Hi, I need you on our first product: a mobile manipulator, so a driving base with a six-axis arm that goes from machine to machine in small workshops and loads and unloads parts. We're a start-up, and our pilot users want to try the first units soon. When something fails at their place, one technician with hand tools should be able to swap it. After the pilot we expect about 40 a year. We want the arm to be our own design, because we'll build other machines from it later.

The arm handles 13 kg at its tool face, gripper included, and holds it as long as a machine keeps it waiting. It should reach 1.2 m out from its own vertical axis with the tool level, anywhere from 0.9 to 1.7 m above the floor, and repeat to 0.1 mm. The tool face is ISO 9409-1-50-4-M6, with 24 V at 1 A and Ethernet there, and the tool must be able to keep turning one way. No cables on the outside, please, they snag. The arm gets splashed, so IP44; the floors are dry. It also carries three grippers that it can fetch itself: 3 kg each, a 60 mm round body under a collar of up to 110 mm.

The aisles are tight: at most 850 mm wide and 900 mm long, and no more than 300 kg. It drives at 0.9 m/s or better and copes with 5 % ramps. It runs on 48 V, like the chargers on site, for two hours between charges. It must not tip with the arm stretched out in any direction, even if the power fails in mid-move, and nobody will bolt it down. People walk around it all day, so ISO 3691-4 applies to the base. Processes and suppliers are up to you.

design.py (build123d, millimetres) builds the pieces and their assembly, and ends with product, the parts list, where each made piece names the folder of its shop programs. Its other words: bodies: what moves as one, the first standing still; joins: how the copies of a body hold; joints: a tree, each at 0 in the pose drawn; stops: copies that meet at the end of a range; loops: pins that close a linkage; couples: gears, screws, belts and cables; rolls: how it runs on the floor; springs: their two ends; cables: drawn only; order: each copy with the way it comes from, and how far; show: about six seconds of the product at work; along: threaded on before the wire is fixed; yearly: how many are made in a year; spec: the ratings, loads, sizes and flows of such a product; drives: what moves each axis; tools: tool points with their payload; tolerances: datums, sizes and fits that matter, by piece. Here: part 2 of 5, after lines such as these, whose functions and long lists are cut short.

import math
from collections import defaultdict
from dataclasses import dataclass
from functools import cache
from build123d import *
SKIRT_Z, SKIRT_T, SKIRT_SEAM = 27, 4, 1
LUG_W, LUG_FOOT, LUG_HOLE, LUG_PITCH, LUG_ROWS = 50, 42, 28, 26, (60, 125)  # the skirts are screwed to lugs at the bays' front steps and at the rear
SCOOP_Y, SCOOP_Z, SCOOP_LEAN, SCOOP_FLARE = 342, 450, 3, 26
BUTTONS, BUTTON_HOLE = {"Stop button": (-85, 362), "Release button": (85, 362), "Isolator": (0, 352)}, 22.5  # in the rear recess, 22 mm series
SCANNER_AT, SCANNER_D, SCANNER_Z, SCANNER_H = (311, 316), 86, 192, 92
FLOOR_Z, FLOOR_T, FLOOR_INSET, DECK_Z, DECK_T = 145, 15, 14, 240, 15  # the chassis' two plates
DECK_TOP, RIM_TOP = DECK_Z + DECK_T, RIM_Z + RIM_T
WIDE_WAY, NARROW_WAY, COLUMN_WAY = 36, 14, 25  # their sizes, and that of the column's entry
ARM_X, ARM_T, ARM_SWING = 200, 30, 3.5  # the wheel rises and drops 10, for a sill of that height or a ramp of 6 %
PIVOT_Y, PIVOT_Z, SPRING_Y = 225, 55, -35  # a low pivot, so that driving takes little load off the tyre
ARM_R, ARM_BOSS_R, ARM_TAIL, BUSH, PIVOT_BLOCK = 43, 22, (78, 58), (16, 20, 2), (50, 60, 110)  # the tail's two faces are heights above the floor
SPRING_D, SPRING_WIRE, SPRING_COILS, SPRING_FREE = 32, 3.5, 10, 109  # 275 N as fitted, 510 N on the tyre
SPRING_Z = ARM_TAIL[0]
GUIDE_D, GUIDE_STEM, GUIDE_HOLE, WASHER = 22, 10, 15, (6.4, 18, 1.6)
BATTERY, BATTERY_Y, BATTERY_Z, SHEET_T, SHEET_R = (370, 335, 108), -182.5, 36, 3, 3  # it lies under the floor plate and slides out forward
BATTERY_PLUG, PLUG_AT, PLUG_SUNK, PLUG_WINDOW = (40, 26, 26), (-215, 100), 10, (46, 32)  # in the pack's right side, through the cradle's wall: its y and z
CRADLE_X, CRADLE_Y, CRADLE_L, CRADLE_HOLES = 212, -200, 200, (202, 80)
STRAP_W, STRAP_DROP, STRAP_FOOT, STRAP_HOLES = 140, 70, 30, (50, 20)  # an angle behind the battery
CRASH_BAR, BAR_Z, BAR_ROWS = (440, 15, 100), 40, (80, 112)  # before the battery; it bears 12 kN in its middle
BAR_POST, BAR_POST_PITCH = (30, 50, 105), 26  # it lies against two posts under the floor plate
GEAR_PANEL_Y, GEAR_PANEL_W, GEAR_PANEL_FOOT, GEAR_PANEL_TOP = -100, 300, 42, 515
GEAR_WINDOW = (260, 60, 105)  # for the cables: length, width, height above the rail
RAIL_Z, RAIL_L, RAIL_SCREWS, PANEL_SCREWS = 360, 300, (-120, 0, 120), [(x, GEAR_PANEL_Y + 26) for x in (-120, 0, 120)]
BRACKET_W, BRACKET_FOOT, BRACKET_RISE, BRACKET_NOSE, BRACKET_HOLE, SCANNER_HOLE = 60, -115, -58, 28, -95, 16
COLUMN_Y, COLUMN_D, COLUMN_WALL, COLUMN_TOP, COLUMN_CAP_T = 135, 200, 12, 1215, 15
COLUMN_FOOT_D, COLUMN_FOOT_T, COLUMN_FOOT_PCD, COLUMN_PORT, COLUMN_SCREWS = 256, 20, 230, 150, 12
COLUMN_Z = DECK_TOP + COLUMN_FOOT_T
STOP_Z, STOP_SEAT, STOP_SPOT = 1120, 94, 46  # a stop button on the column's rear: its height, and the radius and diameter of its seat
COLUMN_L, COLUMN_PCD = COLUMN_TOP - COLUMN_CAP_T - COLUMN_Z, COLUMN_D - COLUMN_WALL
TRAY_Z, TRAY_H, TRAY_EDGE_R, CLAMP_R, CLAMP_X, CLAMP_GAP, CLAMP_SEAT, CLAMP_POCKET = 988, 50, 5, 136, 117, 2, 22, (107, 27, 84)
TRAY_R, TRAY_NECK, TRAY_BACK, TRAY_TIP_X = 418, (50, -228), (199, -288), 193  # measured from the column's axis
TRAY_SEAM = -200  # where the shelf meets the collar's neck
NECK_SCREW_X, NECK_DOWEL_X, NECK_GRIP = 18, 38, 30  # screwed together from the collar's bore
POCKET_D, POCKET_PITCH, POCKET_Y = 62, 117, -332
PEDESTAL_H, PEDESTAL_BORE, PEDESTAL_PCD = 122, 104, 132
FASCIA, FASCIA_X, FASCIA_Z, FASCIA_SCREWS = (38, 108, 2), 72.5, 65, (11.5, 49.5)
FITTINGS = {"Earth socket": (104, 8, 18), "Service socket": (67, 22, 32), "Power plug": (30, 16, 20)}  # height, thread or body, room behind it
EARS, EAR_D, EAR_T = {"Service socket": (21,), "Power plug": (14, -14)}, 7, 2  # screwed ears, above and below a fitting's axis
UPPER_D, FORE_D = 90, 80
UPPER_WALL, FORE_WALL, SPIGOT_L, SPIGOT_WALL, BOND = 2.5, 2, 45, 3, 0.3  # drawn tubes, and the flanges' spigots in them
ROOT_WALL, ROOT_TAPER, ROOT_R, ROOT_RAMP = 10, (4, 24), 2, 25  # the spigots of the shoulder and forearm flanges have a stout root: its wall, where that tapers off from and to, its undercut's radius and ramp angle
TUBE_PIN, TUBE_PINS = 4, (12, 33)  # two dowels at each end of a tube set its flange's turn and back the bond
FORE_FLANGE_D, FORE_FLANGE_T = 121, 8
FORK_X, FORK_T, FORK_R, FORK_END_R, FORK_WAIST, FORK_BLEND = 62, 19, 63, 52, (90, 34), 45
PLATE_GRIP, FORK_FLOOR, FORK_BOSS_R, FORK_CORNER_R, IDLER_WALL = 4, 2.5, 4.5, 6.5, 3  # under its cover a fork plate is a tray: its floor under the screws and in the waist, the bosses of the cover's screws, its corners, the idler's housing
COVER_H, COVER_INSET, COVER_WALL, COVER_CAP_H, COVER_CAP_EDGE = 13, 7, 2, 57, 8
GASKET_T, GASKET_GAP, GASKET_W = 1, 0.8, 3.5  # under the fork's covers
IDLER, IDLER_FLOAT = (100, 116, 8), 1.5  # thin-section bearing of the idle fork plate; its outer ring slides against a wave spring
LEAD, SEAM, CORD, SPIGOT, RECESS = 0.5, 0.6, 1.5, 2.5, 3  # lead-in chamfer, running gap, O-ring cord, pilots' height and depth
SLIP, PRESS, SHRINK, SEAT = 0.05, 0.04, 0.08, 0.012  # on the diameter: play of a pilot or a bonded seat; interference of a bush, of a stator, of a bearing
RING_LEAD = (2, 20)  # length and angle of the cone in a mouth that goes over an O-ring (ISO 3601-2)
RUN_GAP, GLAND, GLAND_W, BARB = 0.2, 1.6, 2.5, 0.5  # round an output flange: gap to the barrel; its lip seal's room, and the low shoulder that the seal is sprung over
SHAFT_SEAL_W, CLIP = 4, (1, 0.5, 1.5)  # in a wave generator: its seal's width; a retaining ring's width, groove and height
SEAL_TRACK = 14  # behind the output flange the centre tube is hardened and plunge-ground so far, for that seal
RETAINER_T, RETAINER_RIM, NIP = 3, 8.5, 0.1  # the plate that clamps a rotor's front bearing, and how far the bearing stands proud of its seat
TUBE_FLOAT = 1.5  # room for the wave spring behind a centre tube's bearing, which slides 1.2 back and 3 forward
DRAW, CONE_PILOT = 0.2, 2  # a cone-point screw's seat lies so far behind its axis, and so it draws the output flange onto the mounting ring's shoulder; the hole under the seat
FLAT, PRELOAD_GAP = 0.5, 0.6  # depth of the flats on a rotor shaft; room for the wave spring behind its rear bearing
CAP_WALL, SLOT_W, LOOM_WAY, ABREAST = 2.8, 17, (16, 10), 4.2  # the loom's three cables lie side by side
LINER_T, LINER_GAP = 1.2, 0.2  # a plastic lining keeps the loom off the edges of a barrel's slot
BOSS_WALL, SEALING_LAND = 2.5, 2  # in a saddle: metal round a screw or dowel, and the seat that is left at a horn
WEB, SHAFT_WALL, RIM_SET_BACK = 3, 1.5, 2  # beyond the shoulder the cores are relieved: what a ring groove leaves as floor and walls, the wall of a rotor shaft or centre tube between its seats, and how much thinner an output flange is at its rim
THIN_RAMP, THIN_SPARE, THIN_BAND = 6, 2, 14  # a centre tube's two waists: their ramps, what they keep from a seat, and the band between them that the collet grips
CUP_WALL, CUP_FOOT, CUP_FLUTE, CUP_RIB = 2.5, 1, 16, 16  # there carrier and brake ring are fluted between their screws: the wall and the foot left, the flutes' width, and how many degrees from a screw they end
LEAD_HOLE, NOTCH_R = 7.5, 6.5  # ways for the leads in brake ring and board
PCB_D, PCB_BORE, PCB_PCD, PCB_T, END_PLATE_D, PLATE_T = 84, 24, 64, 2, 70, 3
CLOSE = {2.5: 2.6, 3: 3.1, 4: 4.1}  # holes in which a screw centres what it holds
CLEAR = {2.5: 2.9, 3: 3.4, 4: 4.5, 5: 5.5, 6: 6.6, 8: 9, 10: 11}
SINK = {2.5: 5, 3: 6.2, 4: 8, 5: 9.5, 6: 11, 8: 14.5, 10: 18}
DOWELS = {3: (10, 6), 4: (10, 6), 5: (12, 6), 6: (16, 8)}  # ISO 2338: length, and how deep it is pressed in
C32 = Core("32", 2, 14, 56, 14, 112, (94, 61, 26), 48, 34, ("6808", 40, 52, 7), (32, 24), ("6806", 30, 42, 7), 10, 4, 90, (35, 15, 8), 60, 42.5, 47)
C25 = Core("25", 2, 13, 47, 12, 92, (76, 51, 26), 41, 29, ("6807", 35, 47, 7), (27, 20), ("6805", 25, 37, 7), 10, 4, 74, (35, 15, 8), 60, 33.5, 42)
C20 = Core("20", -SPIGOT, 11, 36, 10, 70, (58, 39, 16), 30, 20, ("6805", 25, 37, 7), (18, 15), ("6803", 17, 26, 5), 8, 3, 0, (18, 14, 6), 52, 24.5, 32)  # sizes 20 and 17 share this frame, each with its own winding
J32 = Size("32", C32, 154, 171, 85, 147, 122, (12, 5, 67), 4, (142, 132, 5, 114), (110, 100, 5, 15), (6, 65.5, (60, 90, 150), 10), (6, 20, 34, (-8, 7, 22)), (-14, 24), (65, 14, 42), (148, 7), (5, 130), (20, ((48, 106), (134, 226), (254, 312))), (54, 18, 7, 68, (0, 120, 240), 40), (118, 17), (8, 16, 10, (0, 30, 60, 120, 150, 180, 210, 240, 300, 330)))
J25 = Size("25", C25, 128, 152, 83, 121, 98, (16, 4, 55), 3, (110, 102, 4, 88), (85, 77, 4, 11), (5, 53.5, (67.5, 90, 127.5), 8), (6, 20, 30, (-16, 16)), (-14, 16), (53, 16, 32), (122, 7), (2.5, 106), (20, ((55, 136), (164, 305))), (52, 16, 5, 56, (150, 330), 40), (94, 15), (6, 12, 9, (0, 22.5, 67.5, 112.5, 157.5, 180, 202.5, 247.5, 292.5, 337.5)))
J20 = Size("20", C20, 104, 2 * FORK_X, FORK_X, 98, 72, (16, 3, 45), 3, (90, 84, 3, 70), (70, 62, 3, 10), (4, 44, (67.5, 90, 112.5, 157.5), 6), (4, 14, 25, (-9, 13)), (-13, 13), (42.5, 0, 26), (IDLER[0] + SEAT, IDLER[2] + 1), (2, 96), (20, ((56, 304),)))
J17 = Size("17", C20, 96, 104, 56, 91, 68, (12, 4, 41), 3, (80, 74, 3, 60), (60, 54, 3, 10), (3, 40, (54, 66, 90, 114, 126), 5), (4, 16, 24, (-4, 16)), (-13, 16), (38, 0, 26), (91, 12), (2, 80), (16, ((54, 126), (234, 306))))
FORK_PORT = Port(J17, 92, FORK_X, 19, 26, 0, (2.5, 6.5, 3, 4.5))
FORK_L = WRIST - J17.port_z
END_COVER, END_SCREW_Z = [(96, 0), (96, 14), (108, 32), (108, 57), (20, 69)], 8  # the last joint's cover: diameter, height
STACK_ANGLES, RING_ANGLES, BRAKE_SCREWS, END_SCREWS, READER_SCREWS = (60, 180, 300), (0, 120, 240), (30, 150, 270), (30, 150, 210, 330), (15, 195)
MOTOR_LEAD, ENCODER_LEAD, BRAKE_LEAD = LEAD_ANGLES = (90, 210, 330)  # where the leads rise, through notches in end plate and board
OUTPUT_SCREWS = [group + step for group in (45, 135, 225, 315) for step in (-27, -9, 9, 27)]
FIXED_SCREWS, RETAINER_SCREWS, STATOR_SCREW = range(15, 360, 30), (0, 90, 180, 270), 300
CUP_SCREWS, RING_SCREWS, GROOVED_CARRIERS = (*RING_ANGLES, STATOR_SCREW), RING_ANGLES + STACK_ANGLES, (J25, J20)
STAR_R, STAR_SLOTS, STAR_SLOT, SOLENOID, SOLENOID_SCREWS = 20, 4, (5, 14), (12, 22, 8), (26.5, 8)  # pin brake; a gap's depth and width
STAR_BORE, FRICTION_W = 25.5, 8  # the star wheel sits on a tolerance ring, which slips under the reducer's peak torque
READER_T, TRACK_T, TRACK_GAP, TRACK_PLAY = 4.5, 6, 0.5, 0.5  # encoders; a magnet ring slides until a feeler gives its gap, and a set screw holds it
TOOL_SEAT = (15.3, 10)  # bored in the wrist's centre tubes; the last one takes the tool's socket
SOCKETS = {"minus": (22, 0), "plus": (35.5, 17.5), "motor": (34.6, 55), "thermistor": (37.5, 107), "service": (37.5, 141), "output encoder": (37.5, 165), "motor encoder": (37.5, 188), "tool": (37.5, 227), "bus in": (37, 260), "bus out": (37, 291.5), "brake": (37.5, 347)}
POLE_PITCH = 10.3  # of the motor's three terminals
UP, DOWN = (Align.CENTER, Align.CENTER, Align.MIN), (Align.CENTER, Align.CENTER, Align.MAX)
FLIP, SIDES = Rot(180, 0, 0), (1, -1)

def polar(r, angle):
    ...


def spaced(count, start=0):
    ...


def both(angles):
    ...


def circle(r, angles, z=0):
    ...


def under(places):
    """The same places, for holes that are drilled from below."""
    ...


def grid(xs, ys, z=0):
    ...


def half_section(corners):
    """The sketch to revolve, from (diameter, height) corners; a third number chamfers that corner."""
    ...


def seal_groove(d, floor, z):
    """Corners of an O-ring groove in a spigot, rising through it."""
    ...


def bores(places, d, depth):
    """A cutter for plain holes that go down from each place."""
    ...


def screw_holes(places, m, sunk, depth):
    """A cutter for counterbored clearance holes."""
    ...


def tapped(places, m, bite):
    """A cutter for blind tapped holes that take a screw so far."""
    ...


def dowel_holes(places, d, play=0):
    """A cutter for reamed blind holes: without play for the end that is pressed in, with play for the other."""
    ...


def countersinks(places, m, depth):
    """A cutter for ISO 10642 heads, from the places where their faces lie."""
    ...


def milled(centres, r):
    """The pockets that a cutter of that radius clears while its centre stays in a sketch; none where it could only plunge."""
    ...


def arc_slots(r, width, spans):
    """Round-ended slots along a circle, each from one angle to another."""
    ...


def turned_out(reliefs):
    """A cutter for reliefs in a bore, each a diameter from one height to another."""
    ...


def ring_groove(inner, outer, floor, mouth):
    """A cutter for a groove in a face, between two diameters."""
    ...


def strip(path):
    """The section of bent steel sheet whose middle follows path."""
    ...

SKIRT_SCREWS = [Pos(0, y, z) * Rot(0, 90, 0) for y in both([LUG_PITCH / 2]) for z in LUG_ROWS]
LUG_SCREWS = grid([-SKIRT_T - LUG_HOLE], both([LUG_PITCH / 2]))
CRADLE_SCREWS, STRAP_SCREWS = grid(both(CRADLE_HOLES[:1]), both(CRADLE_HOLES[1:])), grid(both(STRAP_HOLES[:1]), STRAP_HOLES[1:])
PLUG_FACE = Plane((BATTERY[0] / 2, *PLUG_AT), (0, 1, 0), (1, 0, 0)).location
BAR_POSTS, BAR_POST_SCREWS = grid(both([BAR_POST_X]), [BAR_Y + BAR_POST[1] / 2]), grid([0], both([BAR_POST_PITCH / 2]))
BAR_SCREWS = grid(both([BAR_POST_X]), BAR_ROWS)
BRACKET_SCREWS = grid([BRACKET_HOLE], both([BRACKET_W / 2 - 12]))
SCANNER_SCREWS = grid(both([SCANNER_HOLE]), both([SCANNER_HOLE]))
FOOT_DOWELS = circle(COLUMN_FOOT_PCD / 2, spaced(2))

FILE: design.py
def guide_stops():
    """Heights at which the arm's tail meets the guide's shoulder and its washer."""
    swing, reach = math.radians(ARM_SWING), PIVOT_Y - SPRING_Y
    return [PIVOT_Z + way * (reach + d / 2) * math.tan(swing) + (face - PIVOT_Z) / math.cos(swing) for way, face, d in zip(SIDES, ARM_TAIL, (GUIDE_D, WASHER[1]))]


def make_spring_guide():
    """Centres the spring and stops the arm both ways; the floor plate lies on z = 0."""
    shoulder, end = (round(z - FLOOR_Z, 1) for z in guide_stops())
    with BuildPart() as guide:
        revolve(half_section([(0, end), (GUIDE_STEM, end, LEAD), (GUIDE_STEM, shoulder), (GUIDE_D, shoulder), (GUIDE_D, 0, LEAD), (0, 0)]), Axis.Z)
        add(tapped([Pos()], 8, 10), mode=Mode.SUBTRACT)
        add(tapped([Pos(0, 0, end) * FLIP], 6, 8.5), mode=Mode.SUBTRACT)
    return guide.part


def make_wheel_spring():
    with BuildPart() as spring:
        Cylinder(SPRING_D / 2, FLOOR_Z - SPRING_Z, align=UP)
        Hole(SPRING_D / 2 - SPRING_WIRE)
    return spring.part


CRADLE_HALF = [(BATTERY[0] / 2 + 0.5 + SHEET_T / 2, z - SHEET_T / 2) for z in (BATTERY_Z, FLOOR_Z)] + [(CRADLE_X, FLOOR_Z - SHEET_T / 2)]
CRADLE_PATH = [(-x, z) for x, z in CRADLE_HALF[::-1]] + CRADLE_HALF
STRAP_PATH = [(SHEET_T / 2, FLOOR_Z - STRAP_DROP), (SHEET_T / 2, FLOOR_Z - SHEET_T / 2), (STRAP_FOOT, FLOOR_Z - SHEET_T / 2)]
LUG_PATH = [(-SKIRT_T - x, z) for x, z in ((SHEET_T / 2, LUG_ROWS[0] - 12), (SHEET_T / 2, FLOOR_Z - SHEET_T / 2), (LUG_FOOT, FLOOR_Z - SHEET_T / 2))]
BRACKET_PATH = [(x, z + SHEET_T / 2) for x, z in ((BRACKET_FOOT, DECK_TOP), (BRACKET_RISE, DECK_TOP), (BRACKET_RISE, SCANNER_Z + SCANNER_H), (BRACKET_NOSE, SCANNER_Z + SCANNER_H))]
GEAR_PANEL_PATH = [(GEAR_PANEL_Y, GEAR_PANEL_TOP), (GEAR_PANEL_Y, DECK_TOP + SHEET_T / 2), (GEAR_PANEL_Y + GEAR_PANEL_FOOT, DECK_TOP + SHEET_T / 2)]
RAIL_FACE = Pos(0, GEAR_PANEL_Y - SHEET_T / 2, RAIL_Z) * Rot(90, 0, 0)


def make_battery_cradle():
    """Screwed under the floor plate, and open at both ends: with the front skirt and the crash bar off and its plug drawn, the battery slides out of it."""
    with BuildPart() as cradle:
        extrude(Plane.XZ * strip(CRADLE_PATH), amount=CRADLE_L / 2, both=True)
        with Locations(CRADLE_SCREWS):
            Hole(CLEAR[6] / 2, DECK_Z)
        with BuildSketch(Plane(Pos(0, -CRADLE_Y) * PLUG_FACE)):
            SlotOverall(*PLUG_WINDOW)
        extrude(amount=2 * SHEET_T, mode=Mode.SUBTRACT)
    return cradle.part


def make_crash_bar():
    """It guards the battery and shuts it in. Its front lies on z = 0, and y is the height."""
    length, t, height = CRASH_BAR
    with BuildPart() as bar:
        with Locations((0, BAR_Z)):
            Box(length, height, t, align=(Align.CENTER, Align.MIN, Align.MAX))
        add(bores(BAR_SCREWS, CLEAR[8], t), mode=Mode.SUBTRACT)
    return bar.part


def make_bar_post():
    """Hangs from the floor plate, which lies on z = 0."""
    with BuildPart() as post:
        Box(*BAR_POST, align=DOWN)
        add(tapped(BAR_POST_SCREWS, 10, 15), mode=Mode.SUBTRACT)
        add(tapped([Pos(0, -BAR_POST[1] / 2, z - FLOOR_Z) * Rot(90, 0, 0) for z in BAR_ROWS], 8, 15), mode=Mode.SUBTRACT)
    return post.part


def make_battery_strap():
    with BuildPart() as strap:
        extrude(Plane.YZ * strip(STRAP_PATH), amount=STRAP_W / 2, both=True)
        with Locations(STRAP_SCREWS):
            Hole(CLEAR[6] / 2, DECK_Z)
    return strap.part


def make_skirt_lug():
    with BuildPart() as lug:
        extrude(Plane.XZ * strip(LUG_PATH), amount=LUG_W / 2, both=True)
        with Locations(LUG_SCREWS):
            Hole(CLEAR[6] / 2, DECK_Z)
        add(bores(SKIRT_SCREWS, 4, SKIRT_T + SHEET_T), mode=Mode.SUBTRACT)
    return lug.part


def make_scanner_bracket():
    with BuildPart() as bracket:
        extrude(Plane.XZ * strip(BRACKET_PATH), amount=BRACKET_W / 2, both=True)
        for m, places in ((6, BRACKET_SCREWS), (5, SCANNER_SCREWS)):
            with Locations(places):
                Hole(CLEAR[m] / 2, SCOOP_Z)
    return bracket.part


def make_gear_panel():
    """Carries the DIN rail, under the cowl's panel."""
    with BuildPart() as panel:
        extrude(Plane.YZ * strip(GEAR_PANEL_PATH), amount=GEAR_PANEL_W / 2, both=True)
        add(bores([Pos(x, y, DECK_TOP + SHEET_T) for x, y in PANEL_SCREWS], CLEAR[6], SHEET_T), mode=Mode.SUBTRACT)
        add(bores([RAIL_FACE * p for p in grid(RAIL_SCREWS, [0])], CLEAR[4], SHEET_T), mode=Mode.SUBTRACT)
        with BuildSketch(Plane(RAIL_FACE)):
            with Locations((0, GEAR_WINDOW[2])):
                SlotOverall(*GEAR_WINDOW[:2])
        extrude(amount=-SHEET_T, mode=Mode.SUBTRACT)
    return panel.part


# ================================================================ column, tray and pedestal
COLUMN_BORE = COLUMN_D - 2 * COLUMN_WALL
COLUMN_ANGLES, EIGHT = spaced(COLUMN_SCREWS, 180 / COLUMN_SCREWS), spaced(8, 22.5)
FASCIA_FACE = Plane((-FASCIA_X, 0, 0), (0, -1, 0), (-1, 0, 0)).location
FASCIA_HOLES = grid(both([FASCIA_SCREWS[0]]), [FASCIA_Z + v for v in both([FASCIA_SCREWS[1]])])
EAR_HOLES = [Pos(0, FITTINGS[name][0] + v) for name, ears in EARS.items() for v in ears]
COLUMN_DOWELS, PEDESTAL_DOWEL = circle(COLUMN_PCD / 2, spaced(2)), Pos(PEDESTAL_PCD / 2, 0)  # they set the arm square to the base
STOP_FACE = Pos(0, STOP_SEAT, STOP_Z - COLUMN_Z) * Rot(-90, 0, 0)
NECK_SCREWS, NECK_DOWELS = ([Pos(x, TRAY_SEAM, TRAY_H / 2) * Rot(-90, 0, 0) for x in both([across])] for across in (NECK_SCREW_X, NECK_DOWEL_X))


def make_column():
    with BuildPart() as column:
        Cylinder(COLUMN_D / 2, COLUMN_L, align=UP)
        Hole(COLUMN_BORE / 2)
        add(tapped(circle(COLUMN_PCD / 2, COLUMN_ANGLES, COLUMN_L) + under(circle(COLUMN_PCD / 2, COLUMN_ANGLES)), 5, 11), mode=Mode.SUBTRACT)
        add(dowel_holes([Pos(0, 0, COLUMN_L) * p for p in COLUMN_DOWELS] + under(COLUMN_DOWELS), 6), mode=Mode.SUBTRACT)
        add(bores([Pos(0, -COLUMN_D / 2, COLUMN_PORT) * Rot(90, 0, 0)], COLUMN_WAY, 2 * COLUMN_WALL), mode=Mode.SUBTRACT)
        add(bores([STOP_FACE * FLIP], STOP_SPOT, COLUMN_WALL), mode=Mode.SUBTRACT)
        add(bores([STOP_FACE], BUTTON_HOLE, COLUMN_WALL), mode=Mode.SUBTRACT)
    return column.part


def make_column_foot():
    t, spigot, bore = COLUMN_FOOT_T, COLUMN_BORE - 0.5, COLUMN_BORE - 16
    with BuildPart() as foot:
        revolve(half_section([(bore, 0, LEAD), (COLUMN_FOOT_D, 0, LEAD), (COLUMN_FOOT_D, t, 1), (spigot, t), (spigot, t + 6, 1), (bore, t + 6, LEAD)]), Axis.Z)
        add(screw_holes(under(circle(COLUMN_PCD / 2, COLUMN_ANGLES)), 5, 6, t), mode=Mode.SUBTRACT)
        add(bores(circle(COLUMN_FOOT_PCD / 2, EIGHT, t), CLEAR[10], t), mode=Mode.SUBTRACT)
        add(bores(under(FOOT_DOWELS + COLUMN_DOWELS), 6 + SLIP, t), mode=Mode.SUBTRACT)
    return foot.part


def make_column_cap():
    t, spigot, pilot = COLUMN_CAP_T, COLUMN_BORE - 0.5, PEDESTAL_BORE - SLIP
    with BuildPart() as cap:
        revolve(half_section([(80, -5, LEAD), (spigot, -5, 1), (spigot, 0), (COLUMN_D, 0, LEAD), (COLUMN_D, t, 1), (pilot, t), (pilot, t + RECESS, LEAD), (80, t + RECESS, LEAD)]), Axis.Z)
        add(screw_holes(circle(COLUMN_PCD / 2, COLUMN_ANGLES, t), 5, 5.5, t), mode=Mode.SUBTRACT)
        add(bores(circle(PEDESTAL_PCD / 2, EIGHT, t), CLEAR[6], t + 5), mode=Mode.SUBTRACT)
        add(dowel_holes(under(COLUMN_DOWELS), 6, SLIP), mode=Mode.SUBTRACT)
        add(dowel_holes([Pos(0, 0, t) * PEDESTAL_DOWEL], 5, SLIP), mode=Mode.SUBTRACT)
    return cap.part


def make_pedestal():
    h, (_, m, r) = PEDESTAL_H, J32.bolts
    with BuildPart() as pedestal:
        revolve(half_section([(PEDESTAL_BORE, 0, LEAD), (J32.d, 0, LEAD), (J32.d, h, LEAD), (J32.pilot, h, LEAD), (J32.pilot, h - RECESS), (PEDESTAL_BORE, h - RECESS)]), Axis.Z)
        add(tapped(circle(r, J32.bolt_angles, h), m, J32.bite), mode=Mode.SUBTRACT)
        add(bores(circle(r, [90], h), J32.dowel, 7), mode=Mode.SUBTRACT)
        add(tapped(under(circle(PEDESTAL_PCD / 2, EIGHT)), 6, 10), mode=Mode.SUBTRACT)
        add(dowel_holes(under([PEDESTAL_DOWEL]), 5), mode=Mode.SUBTRACT)
        with BuildSketch(Plane(FASCIA_FACE)):
            with Locations((0, FASCIA_Z)):
                RectangleRounded(FASCIA[0] + 1, FASCIA[1] + 1, 4.5)
        extrude(amount=10, mode=Mode.SUBTRACT)
        for z, _, room in FITTINGS.values():
            add(bores([FASCIA_FACE * Pos(0, z)], room, 30), mode=Mode.SUBTRACT)
        add(tapped([FASCIA_FACE * p for p in FASCIA_HOLES + EAR_HOLES], 3, 6), mode=Mode.SUBTRACT)
    return pedestal.part


def make_fascia():
    with BuildPart() as fascia:
        with BuildSketch():
            with Locations((0, FASCIA_Z)):
                RectangleRounded(*FASCIA[:2], 4)
        extrude(amount=FASCIA[2])
        with Locations(FASCIA_HOLES + EAR_HOLES):
            Hole(CLEAR[3] / 2)
        for z, thread, _ in FITTINGS.values():
            with Locations((0, z)):
                Hole(thread / 2 + 0.15)
    return fascia.part


def tray_outline():
    """Collar, neck and shelf, before the column's bore is taken out."""
    tip = (TRAY_TIP_X, -math.sqrt(TRAY_R**2 - TRAY_TIP_X**2))
    root = (TRAY_NECK[0], -math.sqrt(CLAMP_R**2 - TRAY_NECK[0] ** 2))
    with BuildSketch() as sketch:
        with BuildLine():
            for k in SIDES:
                Polyline([(k * x, y) for x, y in (root, TRAY_NECK, TRAY_BACK, tip)])
            ThreePointArc(tip, (0, -TRAY_R), (-tip[0], tip[1]))
            ThreePointArc(root, (0, CLAMP_R), (-root[0], root[1]))
        make_face()
        fillet(sketch.vertices().filter_by(lambda v: v.Y < 0), 30)
    return sketch.sketch


def clamp_pocket():
    """For a screw's head, as seen from the side."""
    _, height, end = CLAMP_POCKET
    with BuildSketch() as pocket:
        with Locations((-CLAMP_SEAT, TRAY_H / 2)):
            Rectangle(end - CLAMP_SEAT, height, align=(Align.MAX, Align.CENTER))
        fillet(pocket.vertices().group_by(Axis.X)[0], height / 2 - 0.5)
        fillet(pocket.vertices().group_by(Axis.X)[-1], 4.5)
    return pocket.sketch


def tray_blank():
    """Collar, neck and shelf in one, so that their rounded edges run on over the seam."""
    with BuildPart() as blank:
        extrude(tray_outline(), amount=TRAY_H)
        with Locations(grid((-POCKET_PITCH, 0, POCKET_PITCH), [POCKET_Y])):
            Hole(POCKET_D / 2)
        fillet(blank.edges().filter_by(Axis.Z, reverse=True), TRAY_EDGE_R)
    return blank.part


def make_tray():
    """Shelf for three grippers."""
    with BuildPart() as tray:
        add(tray_blank())
        split(bisect_by=Plane.XZ.offset(-TRAY_SEAM))
        add(tapped(NECK_SCREWS, 10, 20), mode=Mode.SUBTRACT)
        add(dowel_holes(NECK_DOWELS, 6), mode=Mode.SUBTRACT)
    return tray.part

def make_tray_collar():
    """The front half of the clamp, with the neck that carries the shelf."""
    floor = CLAMP_POCKET[0]
    with BuildPart() as collar:
        add(tray_blank())
        Hole(COLUMN_D / 2)
        split(bisect_by=Plane.XZ.offset(CLAMP_GAP / 2))
        split(bisect_by=Plane.XZ.offset(-TRAY_SEAM), keep=Keep.BOTTOM)
        for k in SIDES:
            extrude(Plane.YZ.offset(k * floor) * clamp_pocket(), amount=k * (CLAMP_R - floor), mode=Mode.SUBTRACT)
        add(bores([Pos(k * CLAMP_X, 0, TRAY_H / 2) * Rot(-90, 0, 0) for k in SIDES], CLEAR[10], CLAMP_SEAT), mode=Mode.SUBTRACT)
        add(screw_holes([p * Pos(0, 0, -TRAY_SEAM) for p in NECK_SCREWS], 10, -TRAY_SEAM - NECK_GRIP, -TRAY_SEAM), mode=Mode.SUBTRACT)
        add(dowel_holes(under(NECK_DOWELS), 6, SLIP), mode=Mode.SUBTRACT)
    return collar.part


def make_tray_clamp():
    with BuildPart() as clamp:
        Cylinder(CLAMP_R, TRAY_H, align=UP)
        fillet(clamp.edges().filter_by(GeomType.CIRCLE), TRAY_EDGE_R)
        Hole(COLUMN_D / 2)
        split(bisect_by=Plane.XZ.offset(-CLAMP_GAP / 2), keep=Keep.BOTTOM)
        add(tapped([Pos(k * CLAMP_X, CLAMP_GAP / 2, TRAY_H / 2) * Rot(90, 0, 0) for k in SIDES], 10, 18), mode=Mode.SUBTRACT)
    return clamp.part


# ================================================================ joints: z runs from the output face to the cap, x toward the port
def port_face(size, height, turn=0):
    """On a joint: z along the port, x toward the cap."""
    return Rot(0, 0, turn) * Plane((height, 0, size.port_z), (0, 0, 1), (1, 0, 0)).location


def saddle_screws(size):
    """In a port's plane."""
    return grid(size.saddle[3], both([size.saddle[2]]))


def saddle_dowel(size):
    return Pos(size.saddle_dowel[1], -size.saddle_dowel[0])


def barrel_turns(size):
    return (0, 180) if size is J17 else (0,)


def loom_slot(s, width):
    """Under the saddle: from the port's middle to the loom's way in the wall."""
    loom_r, loom_angle, reach = s.loom
    with BuildSketch(Plane(port_face(s, s.d / 2))) as slot:
        with BuildLine() as run:
            Line((0, 0), (reach, -polar(loom_r, loom_angle)[1]))
        SlotArc(run.edges()[0], width)
    return slot.sketch


def loom_way(s, less=0):
    """A cutter for that way, from the slot to the cap's end."""
    (loom_r, loom_angle, reach), end = s.loom, s.length + s.tail[1]
    with BuildPart() as way:
        with BuildSketch(Plane.XY.offset(end)):
            with PolarLocations(loom_r, 1, loom_angle):
                SlotOverall(*(size - less for size in LOOM_WAY), rotation=90)
        extrude(amount=s.port_z + reach + 2 - end)
    return way.part


def barrel_section(s):
    """Turned and bored, before it is relieved."""
    c, (tail_d, tail_l), ring = s.core, s.tail, s.shell[1]
    end, bore, hoop = s.length + tail_l, c.cup_d + 2, s.reliefs[-1][1]
    groove = [] if s is J20 else seal_groove(tail_d, tail_d - 2, s.length + 3)
    outside = [(s.d, SEAM, LEAD), (s.d, s.length, 0.3), (tail_d, s.length), *groove, (tail_d, end, LEAD)]
    return half_section([(s.mouth, SEAM, 1), *outside, (ring, end, 0.3), (ring, hoop), (bore, hoop), (bore, c.shoulder_z, LEAD), (s.mouth, c.shoulder_z)])


def barrel_flutes(s):
    """Radius of their middle, their width, and their spans."""
    width, spans = s.flutes
    return s.flute_r - width / 2, width, spans


def make_barrel(s):
    """The housing, a thin shell with hoops under the saddle: the core goes in at the mouth, and screws from the cap's end draw it against the shoulder."""
    c, (tie_m, tie_r, tie_angles, grip), (dowel_d, dowel_at) = s.core, s.ties, s.tie_dowel
    end, bore, seat = s.length + s.tail[1], c.cup_d + 2, c.shoulder_z + grip
    with BuildPart() as barrel:
        revolve(barrel_section(s), Axis.Z)
        add(turned_out(s.reliefs), mode=Mode.SUBTRACT)
        extrude(Plane.XY.offset(seat) * arc_slots(*barrel_flutes(s)), amount=end - seat, mode=Mode.SUBTRACT)
        add(bores(circle(tie_r, both(tie_angles), seat), CLEAR[tie_m], grip), mode=Mode.SUBTRACT)
        add(bores([dowel_at * FLIP], dowel_d + SLIP, max(grip, DOWELS[dowel_d][1] + 1)), mode=Mode.SUBTRACT)
        # The loom enters by a slot under the saddle, and runs on along the wall and through the tail's ring.
        extrude(loom_slot(s, SLOT_W), amount=(s.d - bore) / 2 + 7, dir=(-1, 0, 0), mode=Mode.SUBTRACT)
        add(loom_way(s), mode=Mode.SUBTRACT)
        for turn in barrel_turns(s):
            for d, across, spots, depth in ((s.saddle[0], s.saddle[2], saddle_screws(s), 2.2 * s.saddle[0]), (s.dowel, s.saddle_dowel[0], [saddle_dowel(s)], 7)):
                level = s.spot(across, d)
                add(bores([port_face(s, s.d / 2, turn) * p for p in spots], d + 3, s.d / 2 - level), mode=Mode.SUBTRACT)
                add(bores([port_face(s, level, turn) * p for p in spots], d, depth), mode=Mode.SUBTRACT)
        if s.cap:
            add(tapped(circle(*s.cap[3:5], end), 3, 6), mode=Mode.SUBTRACT)
        if s is J17:
            add(bores(end_screws(s.length), 3, 14), mode=Mode.SUBTRACT)
    return barrel.part


def make_loom_liner(s):
    """Bonded into a barrel's slot. Its window is smaller than the way behind it, so the loom meets no metal edge."""
    width = SLOT_W - 2 * LINER_GAP
    with BuildPart() as liner:
        extrude(loom_slot(s, width), amount=s.d / 2, dir=(-1, 0, 0))
        extrude(loom_slot(s, width - 2 * LINER_T), amount=s.d / 2, dir=(-1, 0, 0), mode=Mode.SUBTRACT)
        add(make_ring(s.core.cup_d + 2, s.d - 2 * LINER_GAP, s.length), mode=Mode.INTERSECT)
        add(loom_way(s, 2 * LINER_T), mode=Mode.SUBTRACT)
    return liner.part


def saddle_seat(port):
    """How far under the saddle's face its screws bear."""
    m, length, across, _ = port.size.saddle
    return port.height - port.size.spot(across, m) - length + 1.65 * m


def saddle_section(port):
    """What the lathe leaves. The fork's saddles have a spigot, the others a recess."""
    pilot, foot = port.size.pilot, port.tip - port.height
    face = [(pilot - SLIP, 0), (pilot - SLIP, SPIGOT, LEAD), (port.bore, SPIGOT, LEAD)] if port is FORK_PORT else [(pilot, 0, LEAD), (pilot, -RECESS), (port.bore, -RECESS, LEAD)]
    return half_section([(port.bore, foot), (port.d, foot), (port.d, 0, LEAD), *face])


def saddle_bays(port, d):
    """Inside that diameter: the rooms between the ribs, which run across the barrel over its hoops and carry the screws' bosses."""
    s, (_, _, rib, r) = port.size, port.bays
    horn = math.sqrt((s.d / 2) ** 2 - port.tip**2) - SEALING_LAND
    with BuildSketch() as centres:
        Circle(d / 2 - r)
        Rectangle(port.d, 2 * (horn - r), mode=Mode.INTERSECT)
        with Locations(grid(s.saddle[3], [0])):
            Rectangle(rib + 2 * r, port.d, mode=Mode.SUBTRACT)
        for hole, places in ((port.bore, [Pos()]), (SINK[s.saddle[0]], saddle_screws(s)), (s.dowel, [saddle_dowel(s)])):
            with Locations(places):
                Circle(hole / 2 + BOSS_WALL + r, mode=Mode.SUBTRACT)
    return milled(centres.sketch, r)


def saddle_pockets(port):
    """From the seat up to the deck; and the windows through the deck, inside the pilot."""
    return saddle_bays(port, port.d - 2 * port.bays[0]), saddle_bays(port, port.size.pilot - 2 * BOSS_WALL)


def saddle_blank(port):
    """With its seat and its holes, before it is hollowed."""
    s = port.size
    _, m, r = s.bolts
    with BuildPart() as saddle:
        revolve(saddle_section(port), Axis.Z)
        with Locations((0, 0, -port.height)):
            Cylinder(s.d / 2, 2 * port.d, rotation=(0, 90, 0), mode=Mode.SUBTRACT)
        add(screw_holes([Pos(0, 0, SPIGOT) * p for p in saddle_screws(s)], s.saddle[0], saddle_seat(port) + SPIGOT, port.height), mode=Mode.SUBTRACT)
        add(bores([Pos(0, 0, SPIGOT) * saddle_dowel(s)], s.dowel + SLIP, port.height), mode=Mode.SUBTRACT)
        for place in circle(r, [a + port.clock for a in s.bolt_angles]):
            metal = port.height - math.sqrt(max(0, (s.d / 2) ** 2 - max(0, abs(place.position.Y) - m / 2) ** 2))
            add(bores([place], m, 3 * m if metal > 3.7 * m else port.height), mode=Mode.SUBTRACT)  # through where the saddle is thin
        add(bores(circle(r, [90 + port.clock]), s.dowel, 7), mode=Mode.SUBTRACT)
    return saddle.part


def make_saddle(port):
    """The side port; its face lies on z = 0, and the barrel runs along x beneath it."""
    with BuildPart() as saddle:
        add(saddle_blank(port))
        if port.bays:
            bays, windows = saddle_pockets(port)
            extrude(Plane.XY.offset(-port.bays[1]) * bays, amount=port.height, dir=(0, 0, -1), mode=Mode.SUBTRACT)
            extrude(windows, amount=port.height, both=True, mode=Mode.SUBTRACT)
    return saddle.part


def ring_lead(bore):
    """A cutter for the lead-in of a mouth on z = 0."""
    length, angle = RING_LEAD
    with BuildPart() as cutter:
        Cone(bore / 2 + length * math.tan(math.radians(angle)), bore / 2, length, align=UP)
    return cutter.part


def make_cap(s):
    """It slides over the barrel's tail, from z = 0, and is screwed to pillars."""
    straight, edge, dome, screw_r, angles, pillar = s.cap
    boss_z = s.tail[1] + pillar

    def form(r, wall):
        with BuildSketch(Plane.XZ) as half:
            with BuildLine():
                brow = (r - edge + 0.4 * wall, straight + edge - wall)
                Polyline((0, straight + edge + dome - wall), (0, 0), (r, 0), (r, straight - 0.6 * wall), brow)
                TangentArc((0, straight + edge + dome - wall), brow, tangent=(1, 0))
            make_face()
            fillet(half.vertices().filter_by(lambda v: v.X > 1 and v.Z + v.Y > 1), 1.5)
        return half.sketch

    with BuildPart() as bosses:
        with Locations(circle(screw_r, angles, boss_z)):
            Cylinder(6, straight, align=UP)
        revolve(form(s.d / 2 - 1, 1), Axis.Z, mode=Mode.INTERSECT)
    with BuildPart() as cap:
        revolve(form(s.d / 2, 0), Axis.Z)
        revolve(form(s.d / 2 - CAP_WALL, CAP_WALL), Axis.Z, mode=Mode.SUBTRACT)
        add(ring_lead(s.d - 2 * CAP_WALL), mode=Mode.SUBTRACT)
        add(bosses.part)
        add(screw_holes(circle(screw_r, angles, 2 * straight), 3, 2 * straight - boss_z - 5, 2 * straight - boss_z), mode=Mode.SUBTRACT)
    return cap.part


def end_screws(z=0):
    return [Rot(0, 0, a) * Pos(J17.d / 2, 0, z + END_SCREW_Z) * Rot(0, 90, 0) for a in END_SCREWS]


def make_end_cover():
    """Closes the last joint; its cone lets the fork swing past the forearm."""
    room = [(J17.tail[0] + 0.4, 0), (J17.tail[0] + 0.4, END_COVER[1][1])] + [(d - 2 * COVER_WALL, z - COVER_WALL * (z > 50)) for d, z in END_COVER[2:]]
    with BuildPart() as cover:
        with BuildSketch(Plane.XZ) as half:
            Polygon(*[(d / 2, z) for d, z in END_COVER + [(0, END_COVER[-1][1]), (0, room[-1][1])] + room[::-1]], align=None)
            fillet(half.vertices().filter_by(lambda v: v.X > 1 and v.Y > 1), 4)
        revolve(axis=Axis.Z)
        add(ring_lead(room[0][0]), mode=Mode.SUBTRACT)
        add(countersinks(end_screws(), 3, 6), mode=Mode.SUBTRACT)
    return cover.part


def output_rim(s, t):
    """Corners of what turns in the barrel's mouth: the spigot for the port, and the groove of the lip seal."""
    d, floor, (low, high) = s.mouth - 2 * RUN_GAP, s.mouth - 2 * GLAND, (s.gland_z + k * GLAND_W / 2 for k in (-1, 1))
    return [(s.pilot - SLIP, -SPIGOT, LEAD), (s.pilot - SLIP, 0), (d, 0, LEAD), (d, low), (floor, low), (floor, high), (floor + 2 * BARB, high), (floor + 2 * BARB, t, LEAD)]


def cone_places(s, r, behind=0):
    """Where the axes of a mounting ring's cone-point screws cross that radius."""
    return [Rot(0, 0, angle) * Pos(r, 0, s.cones[2] + behind) * Rot(0, 90, 0) for angle in s.cones[3]]


def cone_seats(s):
    return cone_places(s, (s.mount[0] - SLIP) / 2, DRAW)


def make_mounting_ring(s):
    """Screwed to a port before the core goes in. Its cone-point screws stand unevenly, and so clock the core."""
    (bore, t), (_, m, r), shoulder = s.mount, s.bolts, s.core.face_z
    with BuildPart() as ring:
        revolve(half_section([(bore - 8, -SPIGOT, LEAD), *output_rim(s, t), (bore, t, 1), (bore, shoulder), (bore - 8, shoulder, 0.3)]), Axis.Z)
        add(bores(circle(r, s.bolt_angles, t), CLEAR[m], t), mode=Mode.SUBTRACT)
        add(bores(under(circle(r, [90])), s.dowel + SLIP, 7), mode=Mode.SUBTRACT)
        add(bores(cone_places(s, s.mouth / 2), s.cones[0], (s.mouth - bore) / 2 + 1), mode=Mode.SUBTRACT)
    return ring.part


def flange_groove(s):
    """In an output flange's back, between the centre tube's hub and the reducer's ring: diameters, floor and mouth."""
    c = s.core
    return c.tube[0] + 2 * WEB, math.floor(s.tooth_d), c.face_z + WEB, c.flange_z


def output_flange_section(s):
    c, ring_d = s.core, s.output[0]
    face, back, seat, collar = c.face_z, c.flange_z, c.tube_bearing[1], s.mount[0] - SLIP if s.mount else ring_d + 6
    rim = [(collar, face, LEAD)] if s.mount else [*output_rim(s, back - RIM_SET_BACK), (collar, back - RIM_SET_BACK)]
    return half_section([(seat, face, 0.3), *rim, (collar, back + RECESS, LEAD), (ring_d + SLIP, back + RECESS, LEAD), (ring_d + SLIP, back), (seat, back, 0.3)])


def make_output_flange(s):
    """Its collar centres it on the reducer. A large one goes into a mounting ring; those of the wrist are tapped for the next piece."""
    face, back, (_, m, r), (_, pcd, screw_m, _) = s.core.face_z, s.core.flange_z, s.bolts, s.output
    with BuildPart() as flange:
        revolve(output_flange_section(s), Axis.Z)
        if s is not J32:
            add(ring_groove(*flange_groove(s)), mode=Mode.SUBTRACT)
        add(screw_holes(under(circle(pcd / 2, OUTPUT_SCREWS, face)), screw_m, screw_m + 1, back - face), mode=Mode.SUBTRACT)
        if s.mount:
            depth = s.cones[0] / 2
            with Locations(cone_seats(s)):
                add(revolved([(0, -depth), (CONE_PILOT, -depth), (CONE_PILOT, CONE_PILOT / 2 - depth), (2 * (depth + 1), 1), (0, 1)]), mode=Mode.SUBTRACT)
        else:
            add(bores(circle(r, s.bolt_angles, back), m, back), mode=Mode.SUBTRACT)
            add(bores(under(circle(r, [90])), s.dowel, 7), mode=Mode.SUBTRACT)
        if s is J17:
            add(tapped(under(circle(pcd / 2, spaced(4), face)), 4, 8), mode=Mode.SUBTRACT)
    return flange.part


def track_z(c, k):
    """Where an encoder's magnet ring begins."""
    return c.plate_z[k] - READER_T - TRACK_GAP - TRACK_T


def tube_waists(c):
    """Corners of a centre tube's waists, between the seal's track and the magnet ring. Only size 25 has them."""
    (d, bore), middle = c.tube, c.end_z // 2
    thin, spans = bore + 2 * SHAFT_WALL, ((c.flange_z + SEAL_TRACK + THIN_SPARE, middle - THIN_BAND), (middle + THIN_SPARE, track_z(c, 1) - THIN_SPARE))
    return [[(d, low), (thin, low + THIN_RAMP), (thin, high - THIN_RAMP), (d, high)] for low, high in spans] * (c is C25)


def centre_tube_corners(c):
    (d, bore), (_, seat, _, width) = c.tube, c.tube_bearing
    hub, end, floor = c.flange_z, c.end_z + width, c.face_z + TOOL_SEAT[1]
    mouth = [(bore, floor + 1), (TOOL_SEAT[0], floor), (TOOL_SEAT[0], c.face_z, 0.2)] if c is C20 else [(bore, c.face_z, 0.3)]
    return [*mouth, (seat - SLIP, c.face_z, 0.4), (seat - SLIP, hub), (d, hub), (d, c.end_z, 0.2), (seat + SEAT, c.end_z), (seat + SEAT, end, 0.4), (bore, end, 0.3)]


def make_centre_tube(c):
    """Bonded into the output flange: it guards the loom, and brings the output's angle back to the second encoder. Flange and tube are renewed as one."""
    with BuildPart() as tube:
        revolve(half_section(centre_tube_corners(c)), Axis.Z)
        for corners in tube_waists(c):
            revolve(half_section(corners), Axis.Z, mode=Mode.SUBTRACT)
    return tube.part


def cup_flutes(c, screws):
    """Round a carrier's cup or a brake ring, with a rib left at each of those angles: radius of their middle, their width, and their spans."""
    ribs = sorted([*screws, 360])
    return (c.stator[0] + CUP_FLUTE) / 2 + CUP_WALL, CUP_FLUTE, [(a + CUP_RIB, b - CUP_RIB) for a, b in zip(ribs, ribs[1:])]


def carrier_groove(s):
    """In the face toward the reducer, between the retainer's screws and the pilot: diameters, floor and mouth."""
    c = s.core
    return 2 * (c.retainer_r + WEB), s.fixed[3] - 2 * CUP_WALL, c.bearing_z[1] - WEB, c.carrier_z - 2


def carrier_section(s):
    c, bearing_d, lip, floor = s.core, s.core.bearing[2] - SEAT, s.core.bearing_z[0], s.core.bearing_z[1] - NIP
    pilot, d, stator, z = s.fixed[3] - SLIP, s.mouth - SLIP, c.stator[0] - SHRINK, c.carrier_z
    outside = [(pilot, z - 2, LEAD), (pilot, z), (d, z, LEAD), (d, c.shoulder_z, LEAD), (c.cup_d, c.shoulder_z), (c.cup_d, c.cup_z, LEAD)]
    inside = [(stator, c.cup_z, LEAD), (stator, c.stack_z), (stator - 3, c.stack_z), (stator - 3, floor), (bearing_d, floor, LEAD), (bearing_d, lip), (bearing_d - 4, lip), (bearing_d - 4, z - 2, LEAD)]
    return half_section(outside + inside)


def make_carrier(s):
    c, floor, z = s.core, s.core.bearing_z[1] - NIP, s.core.carrier_z
    with BuildPart() as carrier:
        revolve(carrier_section(s), Axis.Z)
        if s is not J32:
            extrude(Plane.XY.offset(c.shoulder_z + CUP_FOOT) * arc_slots(*cup_flutes(c, CUP_SCREWS)), amount=c.cup_z, mode=Mode.SUBTRACT)
        if s in GROOVED_CARRIERS:
            add(ring_groove(*carrier_groove(s)), mode=Mode.SUBTRACT)
        add(tapped(under(circle(s.fixed[1] / 2, FIXED_SCREWS, z)), s.fixed[2], s.fixed_screw - (z - reducer_levels(s)[0])), mode=Mode.SUBTRACT)
        add(bores(circle(s.ties[1], both(s.ties[2]), c.shoulder_z), s.ties[0], c.carrier_t), mode=Mode.SUBTRACT)
        add(dowel_holes([s.tie_dowel[1]], s.tie_dowel[0]), mode=Mode.SUBTRACT)
        add(tapped(circle(c.wall_r, RING_ANGLES, c.cup_z), c.ring_m, 6), mode=Mode.SUBTRACT)
        add(bores([c.set_screw[1] * Pos(0, 0, 2)], 4, c.set_screw[0] + 4), mode=Mode.SUBTRACT)
        add(bores(circle(c.retainer_r, RETAINER_SCREWS, floor), 3, floor - z + 2), mode=Mode.SUBTRACT)
    return carrier.part


def make_bearing_retainer(c):
    """It clamps the outer ring of the rotor's front bearing against the carrier's lip: that bearing takes the wave generator's thrust both ways."""
    d = c.bearing[2]
    with BuildPart() as retainer:
        Cylinder(d / 2 + RETAINER_RIM, RETAINER_T, align=UP)
        Hole(d / 2 - 2)
        add(countersinks(circle(c.retainer_r, RETAINER_SCREWS, RETAINER_T), 3, RETAINER_T + 2), mode=Mode.SUBTRACT)
    return retainer.part


def clip_seat(c):
    """The floor of the groove for the ring that keeps the wave generator on."""
    return c.bearing[1] - 2 - 2 * CLIP[1] - 0.2


def shaft_reliefs(c):
    """Turned out of a rotor shaft's bore, between its bearings and further under the rotor: diameter, from and to."""
    between = (c.bearing[1] + 3.5 - 2 * SHAFT_WALL, c.bearing_z[1] + SHAFT_WALL, c.cup_z - RECESS - SHAFT_WALL)
    return [between, (c.rotor_seat - 2 * SHAFT_WALL, c.stack_z - 4 + SHAFT_WALL, c.stack_z + c.stator[2] + 1 - SHAFT_WALL)] * (c is not C32)


def rotor_shaft_blank(c):
    """Turned outside, with a plain bore."""
    _, b, _, width = c.bearing
    floor, front, rear, end = c.generator_z[1], c.bearing_z[0], c.cup_z - RECESS, track_z(c, 0) + TRACK_T
    start = floor - CLIP[0] - 1.5
    steps = [  # diameter, and where it ends
        (b - 2 - SLIP, front),  # wave generator, on a flat
        (b + SEAT, front + width),
        (b + 3.5, c.stack_z - 4),
        (c.rotor_seat + 3, c.stack_z - 1),
        (c.rotor_seat - SLIP, c.stack_z + c.stator[2] + 1),  # bonded rotor
        (b + 3.5, rear),
        (b + SEAT, rear + width),
        (b - 1 - SLIP, c.hub_z[1]),  # brake hub, on a flat or a tolerance ring
        (b - 2 - SLIP, end),  # magnet ring
    ]
    corners, z = [(c.shaft_bore, start, 0.3)], start
    for (d, top), before, after in zip(steps, [(0, 0)] + steps, steps[1:] + [(0, 0)]):
        corners += [(d, z, 0.2) if d > before[0] else (d, z), (d, top, 0.2) if d > after[0] else (d, top)]
        z = top
    with BuildPart() as shaft:
        revolve(half_section(corners + [(c.shaft_bore, end, 0.3)]), Axis.Z)
        add(make_ring(clip_seat(c), b, CLIP[0], floor - CLIP[0]), mode=Mode.SUBTRACT)
    return shaft.part


def make_rotor_shaft(c):
    with BuildPart() as shaft:
        add(rotor_shaft_blank(c))
        if shaft_reliefs(c):
            add(turned_out(shaft_reliefs(c)), mode=Mode.SUBTRACT)
        for x, low, high in c.flats:
            with Locations((x, 0, low)):
                Box(2, c.bearing[1], high - low, align=(Align.MIN, Align.CENTER, Align.MIN), mode=Mode.SUBTRACT)
    return shaft.part


def hub_bore(d):
    """A bore with a flat, for that seat of a rotor shaft."""
    with BuildSketch() as bore:
        Circle(d / 2)
        split(bisect_by=Plane.YZ.offset((d + SLIP) / 2 - FLAT), keep=Keep.BOTTOM)
    return bore.sketch


def solenoid_screws(z):
    return [Rot(0, 0, BRAKE_LEAD) * p for p in grid([SOLENOID_SCREWS[0]], both([SOLENOID_SCREWS[1]]), z)]


def brake_ring_section(c):
    bearing_d, width = c.bearing[2] + SLIP / 2, c.bearing[3] + PRELOAD_GAP
    pilot, z, top = c.stator[0] - SHRINK - SLIP, c.cup_z - RECESS, c.ring_z
    return half_section([(bearing_d, z, LEAD), (pilot, z, LEAD), (pilot, c.cup_z), (c.cup_d, c.cup_z, LEAD), (c.cup_d, top, LEAD), (bearing_d - 4, top, LEAD), (bearing_d - 4, z + width), (bearing_d, z + width)])


def make_brake_ring(c):
    """Closes the carrier, and carries brake and pillars. The rear bearing slides in it, and a wave spring gives its preload."""
    z, top = c.cup_z - RECESS, c.ring_z
    with BuildPart() as ring:
        revolve(brake_ring_section(c), Axis.Z)
        if c is not C32:
            extrude(arc_slots(*cup_flutes(c, RING_SCREWS)), amount=top, mode=Mode.SUBTRACT)
        add(bores(circle(c.wall_r, RING_ANGLES, top), CLEAR[c.ring_m], c.ring_t), mode=Mode.SUBTRACT)
        add(bores(circle(c.wall_r, STACK_ANGLES, top), c.ring_m, c.ring_t), mode=Mode.SUBTRACT)
        add(bores(circle(c.lead_r, [MOTOR_LEAD], top), LEAD_HOLE, top - z), mode=Mode.SUBTRACT)
        add(tapped(circle(c.brake_d / 2 - 4, BRAKE_SCREWS, top), 3, 5) if c.brake_d else tapped(solenoid_screws(top), 2.5, 4), mode=Mode.SUBTRACT)
    return ring.part


def star_gaps():
    """Their sides are parallel to the pin, so that no torque can push it out."""
    depth, width = STAR_SLOT
    with BuildSketch() as gaps:
        with PolarLocations(STAR_R, STAR_SLOTS, BRAKE_LEAD):
            RectangleRounded(2 * depth, width, 1.6)
    return gaps.sketch


def star_section(bore=STAR_BORE):
    c, b = C20, C20.bearing[1]
    (z, end), disc = c.hub_z, c.ring_z + 2
    return half_section([(bore, z, LEAD), (b + 3.5, z), (b + 3.5, disc), (2 * STAR_R, disc), (2 * STAR_R, disc + 4), (b + 3.5, disc + 4), (b + 3.5, end), (bore, end, LEAD)])


def make_star_wheel():
    """The pin brake's wheel; a solenoid's pin drops into one of its gaps when the current fails."""
    with BuildPart() as wheel:
        revolve(star_section(), Axis.Z)
        extrude(star_gaps(), amount=C20.end_z, mode=Mode.SUBTRACT)
    return wheel.part


def make_encoder_plate(c):
    lobe = c.ring_m + 0.5
    with BuildPart() as plate:
        with BuildSketch() as outline:
            Circle(min(c.encoder_d / 2 + 4, c.wall_r - 3))
            for angle in STACK_ANGLES:
                with BuildSketch(mode=Mode.PRIVATE) as arm:
                    Circle(c.encoder_d / 2 - 10)
                    with Locations(polar(c.wall_r, angle)):
                        Circle(lobe)
                    make_hull()
                add(arm.sketch)
        extrude(amount=PLATE_T)
        Hole(c.tube_bearing[2] / 2 + 0.5)  # the centre tube's bearing may sink into it
        with Locations(circle(c.wall_r, STACK_ANGLES)):
            Hole(CLOSE[c.ring_m] / 2)
        with Locations(reader_screws(c)):
            Hole(CLOSE[2.5] / 2)
        if c.brake_d:
            with Locations(circle(PCB_PCD / 2, STACK_ANGLES)):
                Hole(3 / 2)
    return plate.part


def reader_screws(c, z=0):
    return circle(c.encoder_d / 2 - 4, READER_SCREWS, z)


def end_plate_groove(c):
    """In the face toward the board, between the bearing's hub and the screws: diameters, floor and mouth."""
    return c.tube_bearing[2] + 2 * WEB, PCB_PCD - 2 * WEB - 2, WEB, c.end_t


def end_plate_section(c):
    t, bearing_d, width = c.end_t, c.tube_bearing[2] + SLIP / 2, c.tube_bearing[3] + TUBE_FLOAT
    return half_section([(bearing_d, 0, LEAD), (END_PLATE_D, 0, 0.3), (END_PLATE_D, t, 0.3), (bearing_d - 4, t, LEAD), (bearing_d - 4, width), (bearing_d, width)])


def make_end_plate(c):
    """Carries the board's spacers. The centre tube's bearing slides in it against a wave spring, for the reducer fixes the tube."""
    with BuildPart() as plate:
        revolve(end_plate_section(c), Axis.Z)
        if c is C20:
            add(ring_groove(*end_plate_groove(c)), mode=Mode.SUBTRACT)
        for d, places in ((CLEAR[3], circle(PCB_PCD / 2, STACK_ANGLES)), (3, circle(PCB_PCD / 2, RING_ANGLES)), (5.5, reader_screws(c)), (10, circle(END_PLATE_D / 2, LEAD_ANGLES))):
            with Locations(places):
                Hole(d / 2)
    return plate.part


def board_outline():
    with BuildSketch() as outline:
        Circle(PCB_D / 2)
        Circle(PCB_BORE / 2, mode=Mode.SUBTRACT)
        with Locations(circle(PCB_D / 2 - 3, LEAD_ANGLES)):
            Circle(NOTCH_R, mode=Mode.SUBTRACT)
    return outline.sketch


def make_drive_board():
    with BuildPart() as board:
        extrude(board_outline(), amount=PCB_T)
        with Locations(circle(PCB_PCD / 2, RING_ANGLES)):
            Hole(3.2 / 2)
        for name, across, d in [("minus", 0, 4.3), ("plus", 0, 3.2)] + [("motor", k * POLE_PITCH, 3.2) for k in (-1, 0, 1)]:  # under the terminals' screws
            with Locations(Rot(0, 0, SOCKETS[name][1]) * Pos(SOCKETS[name][0], across)):
                Hole(d / 2)
    return board.part


# ================================================================ links
def pin_places(d, angle=0, z=0, way=1):
    """On a tube's outside, counted from its end at that height."""
    return [Rot(0, 0, angle) * Pos(d / 2, 0, z + way * along) * Rot(0, 90, 0) for along in TUBE_PINS]


def tube_pins(d, length):
    return pin_places(d) + pin_places(d, 0, length, -1)


def make_tube(d, wall, length):
    with BuildPart() as tube:
        Cylinder(d / 2, length, align=UP)
        Hole(d / 2 - wall)
        add(bores(tube_pins(d, length), TUBE_PIN, d / 4), mode=Mode.SUBTRACT)
    return tube.part


def tube_spigot(t, tube_d, wall, stout):
    """Corners of the spigot that is bonded into a tube, and of its bore."""
    d, (low, high) = tube_d - 2 * wall - BOND, ROOT_TAPER
    taper = [(d - 2 * SPIGOT_WALL, t + high), (d - 2 * ROOT_WALL, t + low)] if stout else []
    return [(d, t), (d, t + SPIGOT_L, 1), (d - 2 * SPIGOT_WALL, t + SPIGOT_L, LEAD), *taper]


def undercut_corners(t, tube_d, wall):
    """At a stout root: where the ramp starts, where the radius starts, and where that runs out into the shoulder."""
    d, ramp = tube_d - 2 * wall - BOND, math.radians(ROOT_RAMP)
    return [(d, t + ROOT_R + ROOT_R / math.sin(ramp)), (d - 2 * ROOT_R * math.cos(ramp), t + ROOT_R + ROOT_R * math.sin(ramp)), (d, t)]


def undercut(corners):
    """A cutter for it."""
    start, knee, shoulder = [(d / 2, z) for d, z in corners]
    with BuildPart() as cutter:
        with BuildSketch(Plane.XZ):
            with BuildLine():
                Polyline(shoulder, start, knee)
                TangentArc(shoulder, knee, tangent=(-1, 0))
            make_face()
        revolve(axis=Axis.Z)
    return cutter.part


def flange_section(f):
    """Turned and bored, before it is relieved."""
    s, spigot = f.size, tube_spigot(f.t, f.tube_d, f.wall, f.stout)
    bore = spigot[-1][0]
    inside = [(bore, f.mouth[1]), f.mouth, (f.mouth[0], -SPIGOT, LEAD)] if f.mouth else [(bore, -SPIGOT, 1)]
    return half_section([(s.pilot - SLIP, -SPIGOT, LEAD), (s.pilot - SLIP, 0), (s.d, 0, LEAD), (s.d, f.rim), (f.top_d, f.t), *spigot, *inside])


def make_tube_flange(f):
    """Screwed to a saddle from the tube's side."""
    s, (_, m, r) = f.size, f.size.bolts
    with BuildPart() as flange:
        revolve(flange_section(f), Axis.Z)
        if f.reliefs:
            add(turned_out(f.reliefs), mode=Mode.SUBTRACT)
        if f.stout:
            add(undercut(undercut_corners(f.t, f.tube_d, f.wall)), mode=Mode.SUBTRACT)
        add(screw_holes(circle(r, s.bolt_angles, f.t), m, f.t - f.grip, f.t), mode=Mode.SUBTRACT)
        add(bores(under(circle(r, [90])), s.dowel + SLIP, 5), mode=Mode.SUBTRACT)
        add(bores(pin_places(f.tube_d, f.pins, f.t), TUBE_PIN, f.tube_d / 4), mode=Mode.SUBTRACT)
    return flange.part


def forearm_flange_section():
    """Turned and bored, before it is undercut."""
    spigot = tube_spigot(FORE_FLANGE_T, FORE_D, FORE_WALL, stout=True)
    return half_section([(spigot[-1][0], RECESS, 1), (J25.pilot, RECESS), (J25.pilot, 0, LEAD), (FORE_FLANGE_D, 0, LEAD), (FORE_FLANGE_D, FORE_FLANGE_T, 2), *spigot])


def make_forearm_flange():
    """Takes the fourth joint's output screws."""
    t, (_, m, r) = FORE_FLANGE_T, J25.bolts
    with BuildPart() as flange:
        revolve(forearm_flange_section(), Axis.Z)
        add(undercut(undercut_corners(t, FORE_D, FORE_WALL)), mode=Mode.SUBTRACT)
        add(bores(circle(r, J25.bolt_angles, t), m, t), mode=Mode.SUBTRACT)
        add(bores(under(circle(r, [-90])), J25.dowel, t), mode=Mode.SUBTRACT)
        add(bores(pin_places(FORE_D, 0, t), TUBE_PIN, FORE_D / 4), mode=Mode.SUBTRACT)
    return flange.part

def fork_outline(inset=0):
    """Two lobes and a waist; x runs along the tool."""
    (x, half), big, small = FORK_WAIST, FORK_R - inset, FORK_END_R - inset
    with BuildSketch() as sketch:
        Circle(big)
        with Locations((FORK_L, 0)):
            Circle(small)
        Polygon(*[(at, k * (half - inset + (at - x) * 0.04)) for at, k in ((0, -1), (FORK_L, -1), (FORK_L, 1), (0, 1))], align=None)
        fillet(sketch.vertices().filter_by(lambda v: 1 < v.X < x and abs(v.Y) > 1), FORK_BLEND + inset)
        fillet(sketch.vertices().filter_by(lambda v: x + 10 < v.X < FORK_L and abs(v.Y) > 1), 2 * FORK_BLEND + inset)
    return sketch.sketch


COVER_SCREWS = circle(FORK_R - 4.5, both([72, 145])) + grid([FORK_WAIST[0]], both([FORK_WAIST[1] - 4.5])) + [Pos(FORK_L, 0) * p for p in circle(FORK_END_R - 4.5, both([90]))]


def fork_tray(*clear):
    """A pocket in a fork plate, inside the gasket's land. It may keep so far from the fifth axis, and so far from the sixth joint's port."""
    r = FORK_CORNER_R
    with BuildSketch() as centres:
        add(fork_outline(GASKET_W + r))
        with Locations(COVER_SCREWS):
            Circle(FORK_BOSS_R + r, mode=Mode.SUBTRACT)
        for x, radius in zip((0, FORK_L), clear):
            with Locations((x, 0)):
                Circle(radius + r, mode=Mode.SUBTRACT)
    return milled(centres.sketch, r)


def fork_levels(driven):
    """Outline and floor of each pocket, from the top. The idle plate keeps a housing round its bearing."""
    fifth, sixth = (s.bolts[2] + SINK[s.bolts[1]] / 2 for s in (J20, J17))
    if driven:
        return [(fork_tray(), PLATE_GRIP), (fork_tray(fifth, sixth), FORK_FLOOR)]
    housing = IDLER[1] / 2 + IDLER_WALL
    return [(fork_tray(), IDLER[2] + IDLER_FLOAT + IDLER_WALL), (fork_tray(housing), PLATE_GRIP), (fork_tray(housing, sixth), FORK_FLOOR)]


def make_fork_plate(driven):
    """Its inner face lies on z = 0. The driven plate is screwed to the fifth joint's output; the idle one runs on a bearing."""
    t, end = FORK_T, Pos(FORK_L, 0)
    with BuildPart() as plate:
        extrude(fork_outline(), amount=t)
        for outline, floor in fork_levels(driven):
            extrude(Plane.XY.offset(floor) * outline, amount=t, mode=Mode.SUBTRACT)
        for s, at in [(J17, end)] + [(J20, Pos())] * driven:
            add(bores([at * FLIP], s.pilot, PLATE_GRIP), mode=Mode.SUBTRACT)
            add(bores([at * p for p in under(circle(s.bolts[2], s.bolt_angles))], CLEAR[s.bolts[1]], PLATE_GRIP), mode=Mode.SUBTRACT)
            add(bores([at * p for p in under(circle(s.bolts[2], [-90 if s is J17 else 90]))], s.dowel + SLIP, PLATE_GRIP), mode=Mode.SUBTRACT)
        if not driven:
            add(bores([FLIP], IDLER[1] + SLIP, IDLER[2] + IDLER_FLOAT), mode=Mode.SUBTRACT)
            add(bores([FLIP], IDLER[1] - 7, t), mode=Mode.SUBTRACT)
        add(tapped([Pos(0, 0, t) * p for p in COVER_SCREWS], 3, 5), mode=Mode.SUBTRACT)
    return plate.part


def make_fork_cover():
    """Hides a fork plate's screws and the loom; its round cap holds the fifth joint's board."""
    r, wall = J20.d / 2, COVER_WALL
    with BuildPart() as room:
        loft([fork_outline(wall).face(), Plane.XY.offset(COVER_H - wall) * fork_outline(wall + COVER_INSET * (1 - wall / COVER_H)).face()], ruled=True)
        with Locations(COVER_SCREWS):
            Cylinder(4.6, COVER_H, align=UP, mode=Mode.SUBTRACT)
        revolve(half_section([(0, 0), (2 * (r - wall), 0), (2 * (r - wall), COVER_CAP_H - wall, COVER_CAP_EDGE - 1.5), (0, COVER_CAP_H - wall)]), Axis.Z)
    with BuildPart() as cover:
        loft([fork_outline().face(), Plane.XY.offset(COVER_H) * fork_outline(COVER_INSET).face()], ruled=True)
        revolve(half_section([(0, 1), (2 * r, 1), (2 * r, COVER_CAP_H, COVER_CAP_EDGE), (0, COVER_CAP_H)]), Axis.Z)
        fillet(cover.edges(Select.NEW), 2)
        add(room.part, mode=Mode.SUBTRACT)
        add(screw_holes([Pos(0, 0, COVER_CAP_H) * p for p in COVER_SCREWS], 3, COVER_CAP_H - 3, COVER_CAP_H), mode=Mode.SUBTRACT)
    return cover.part
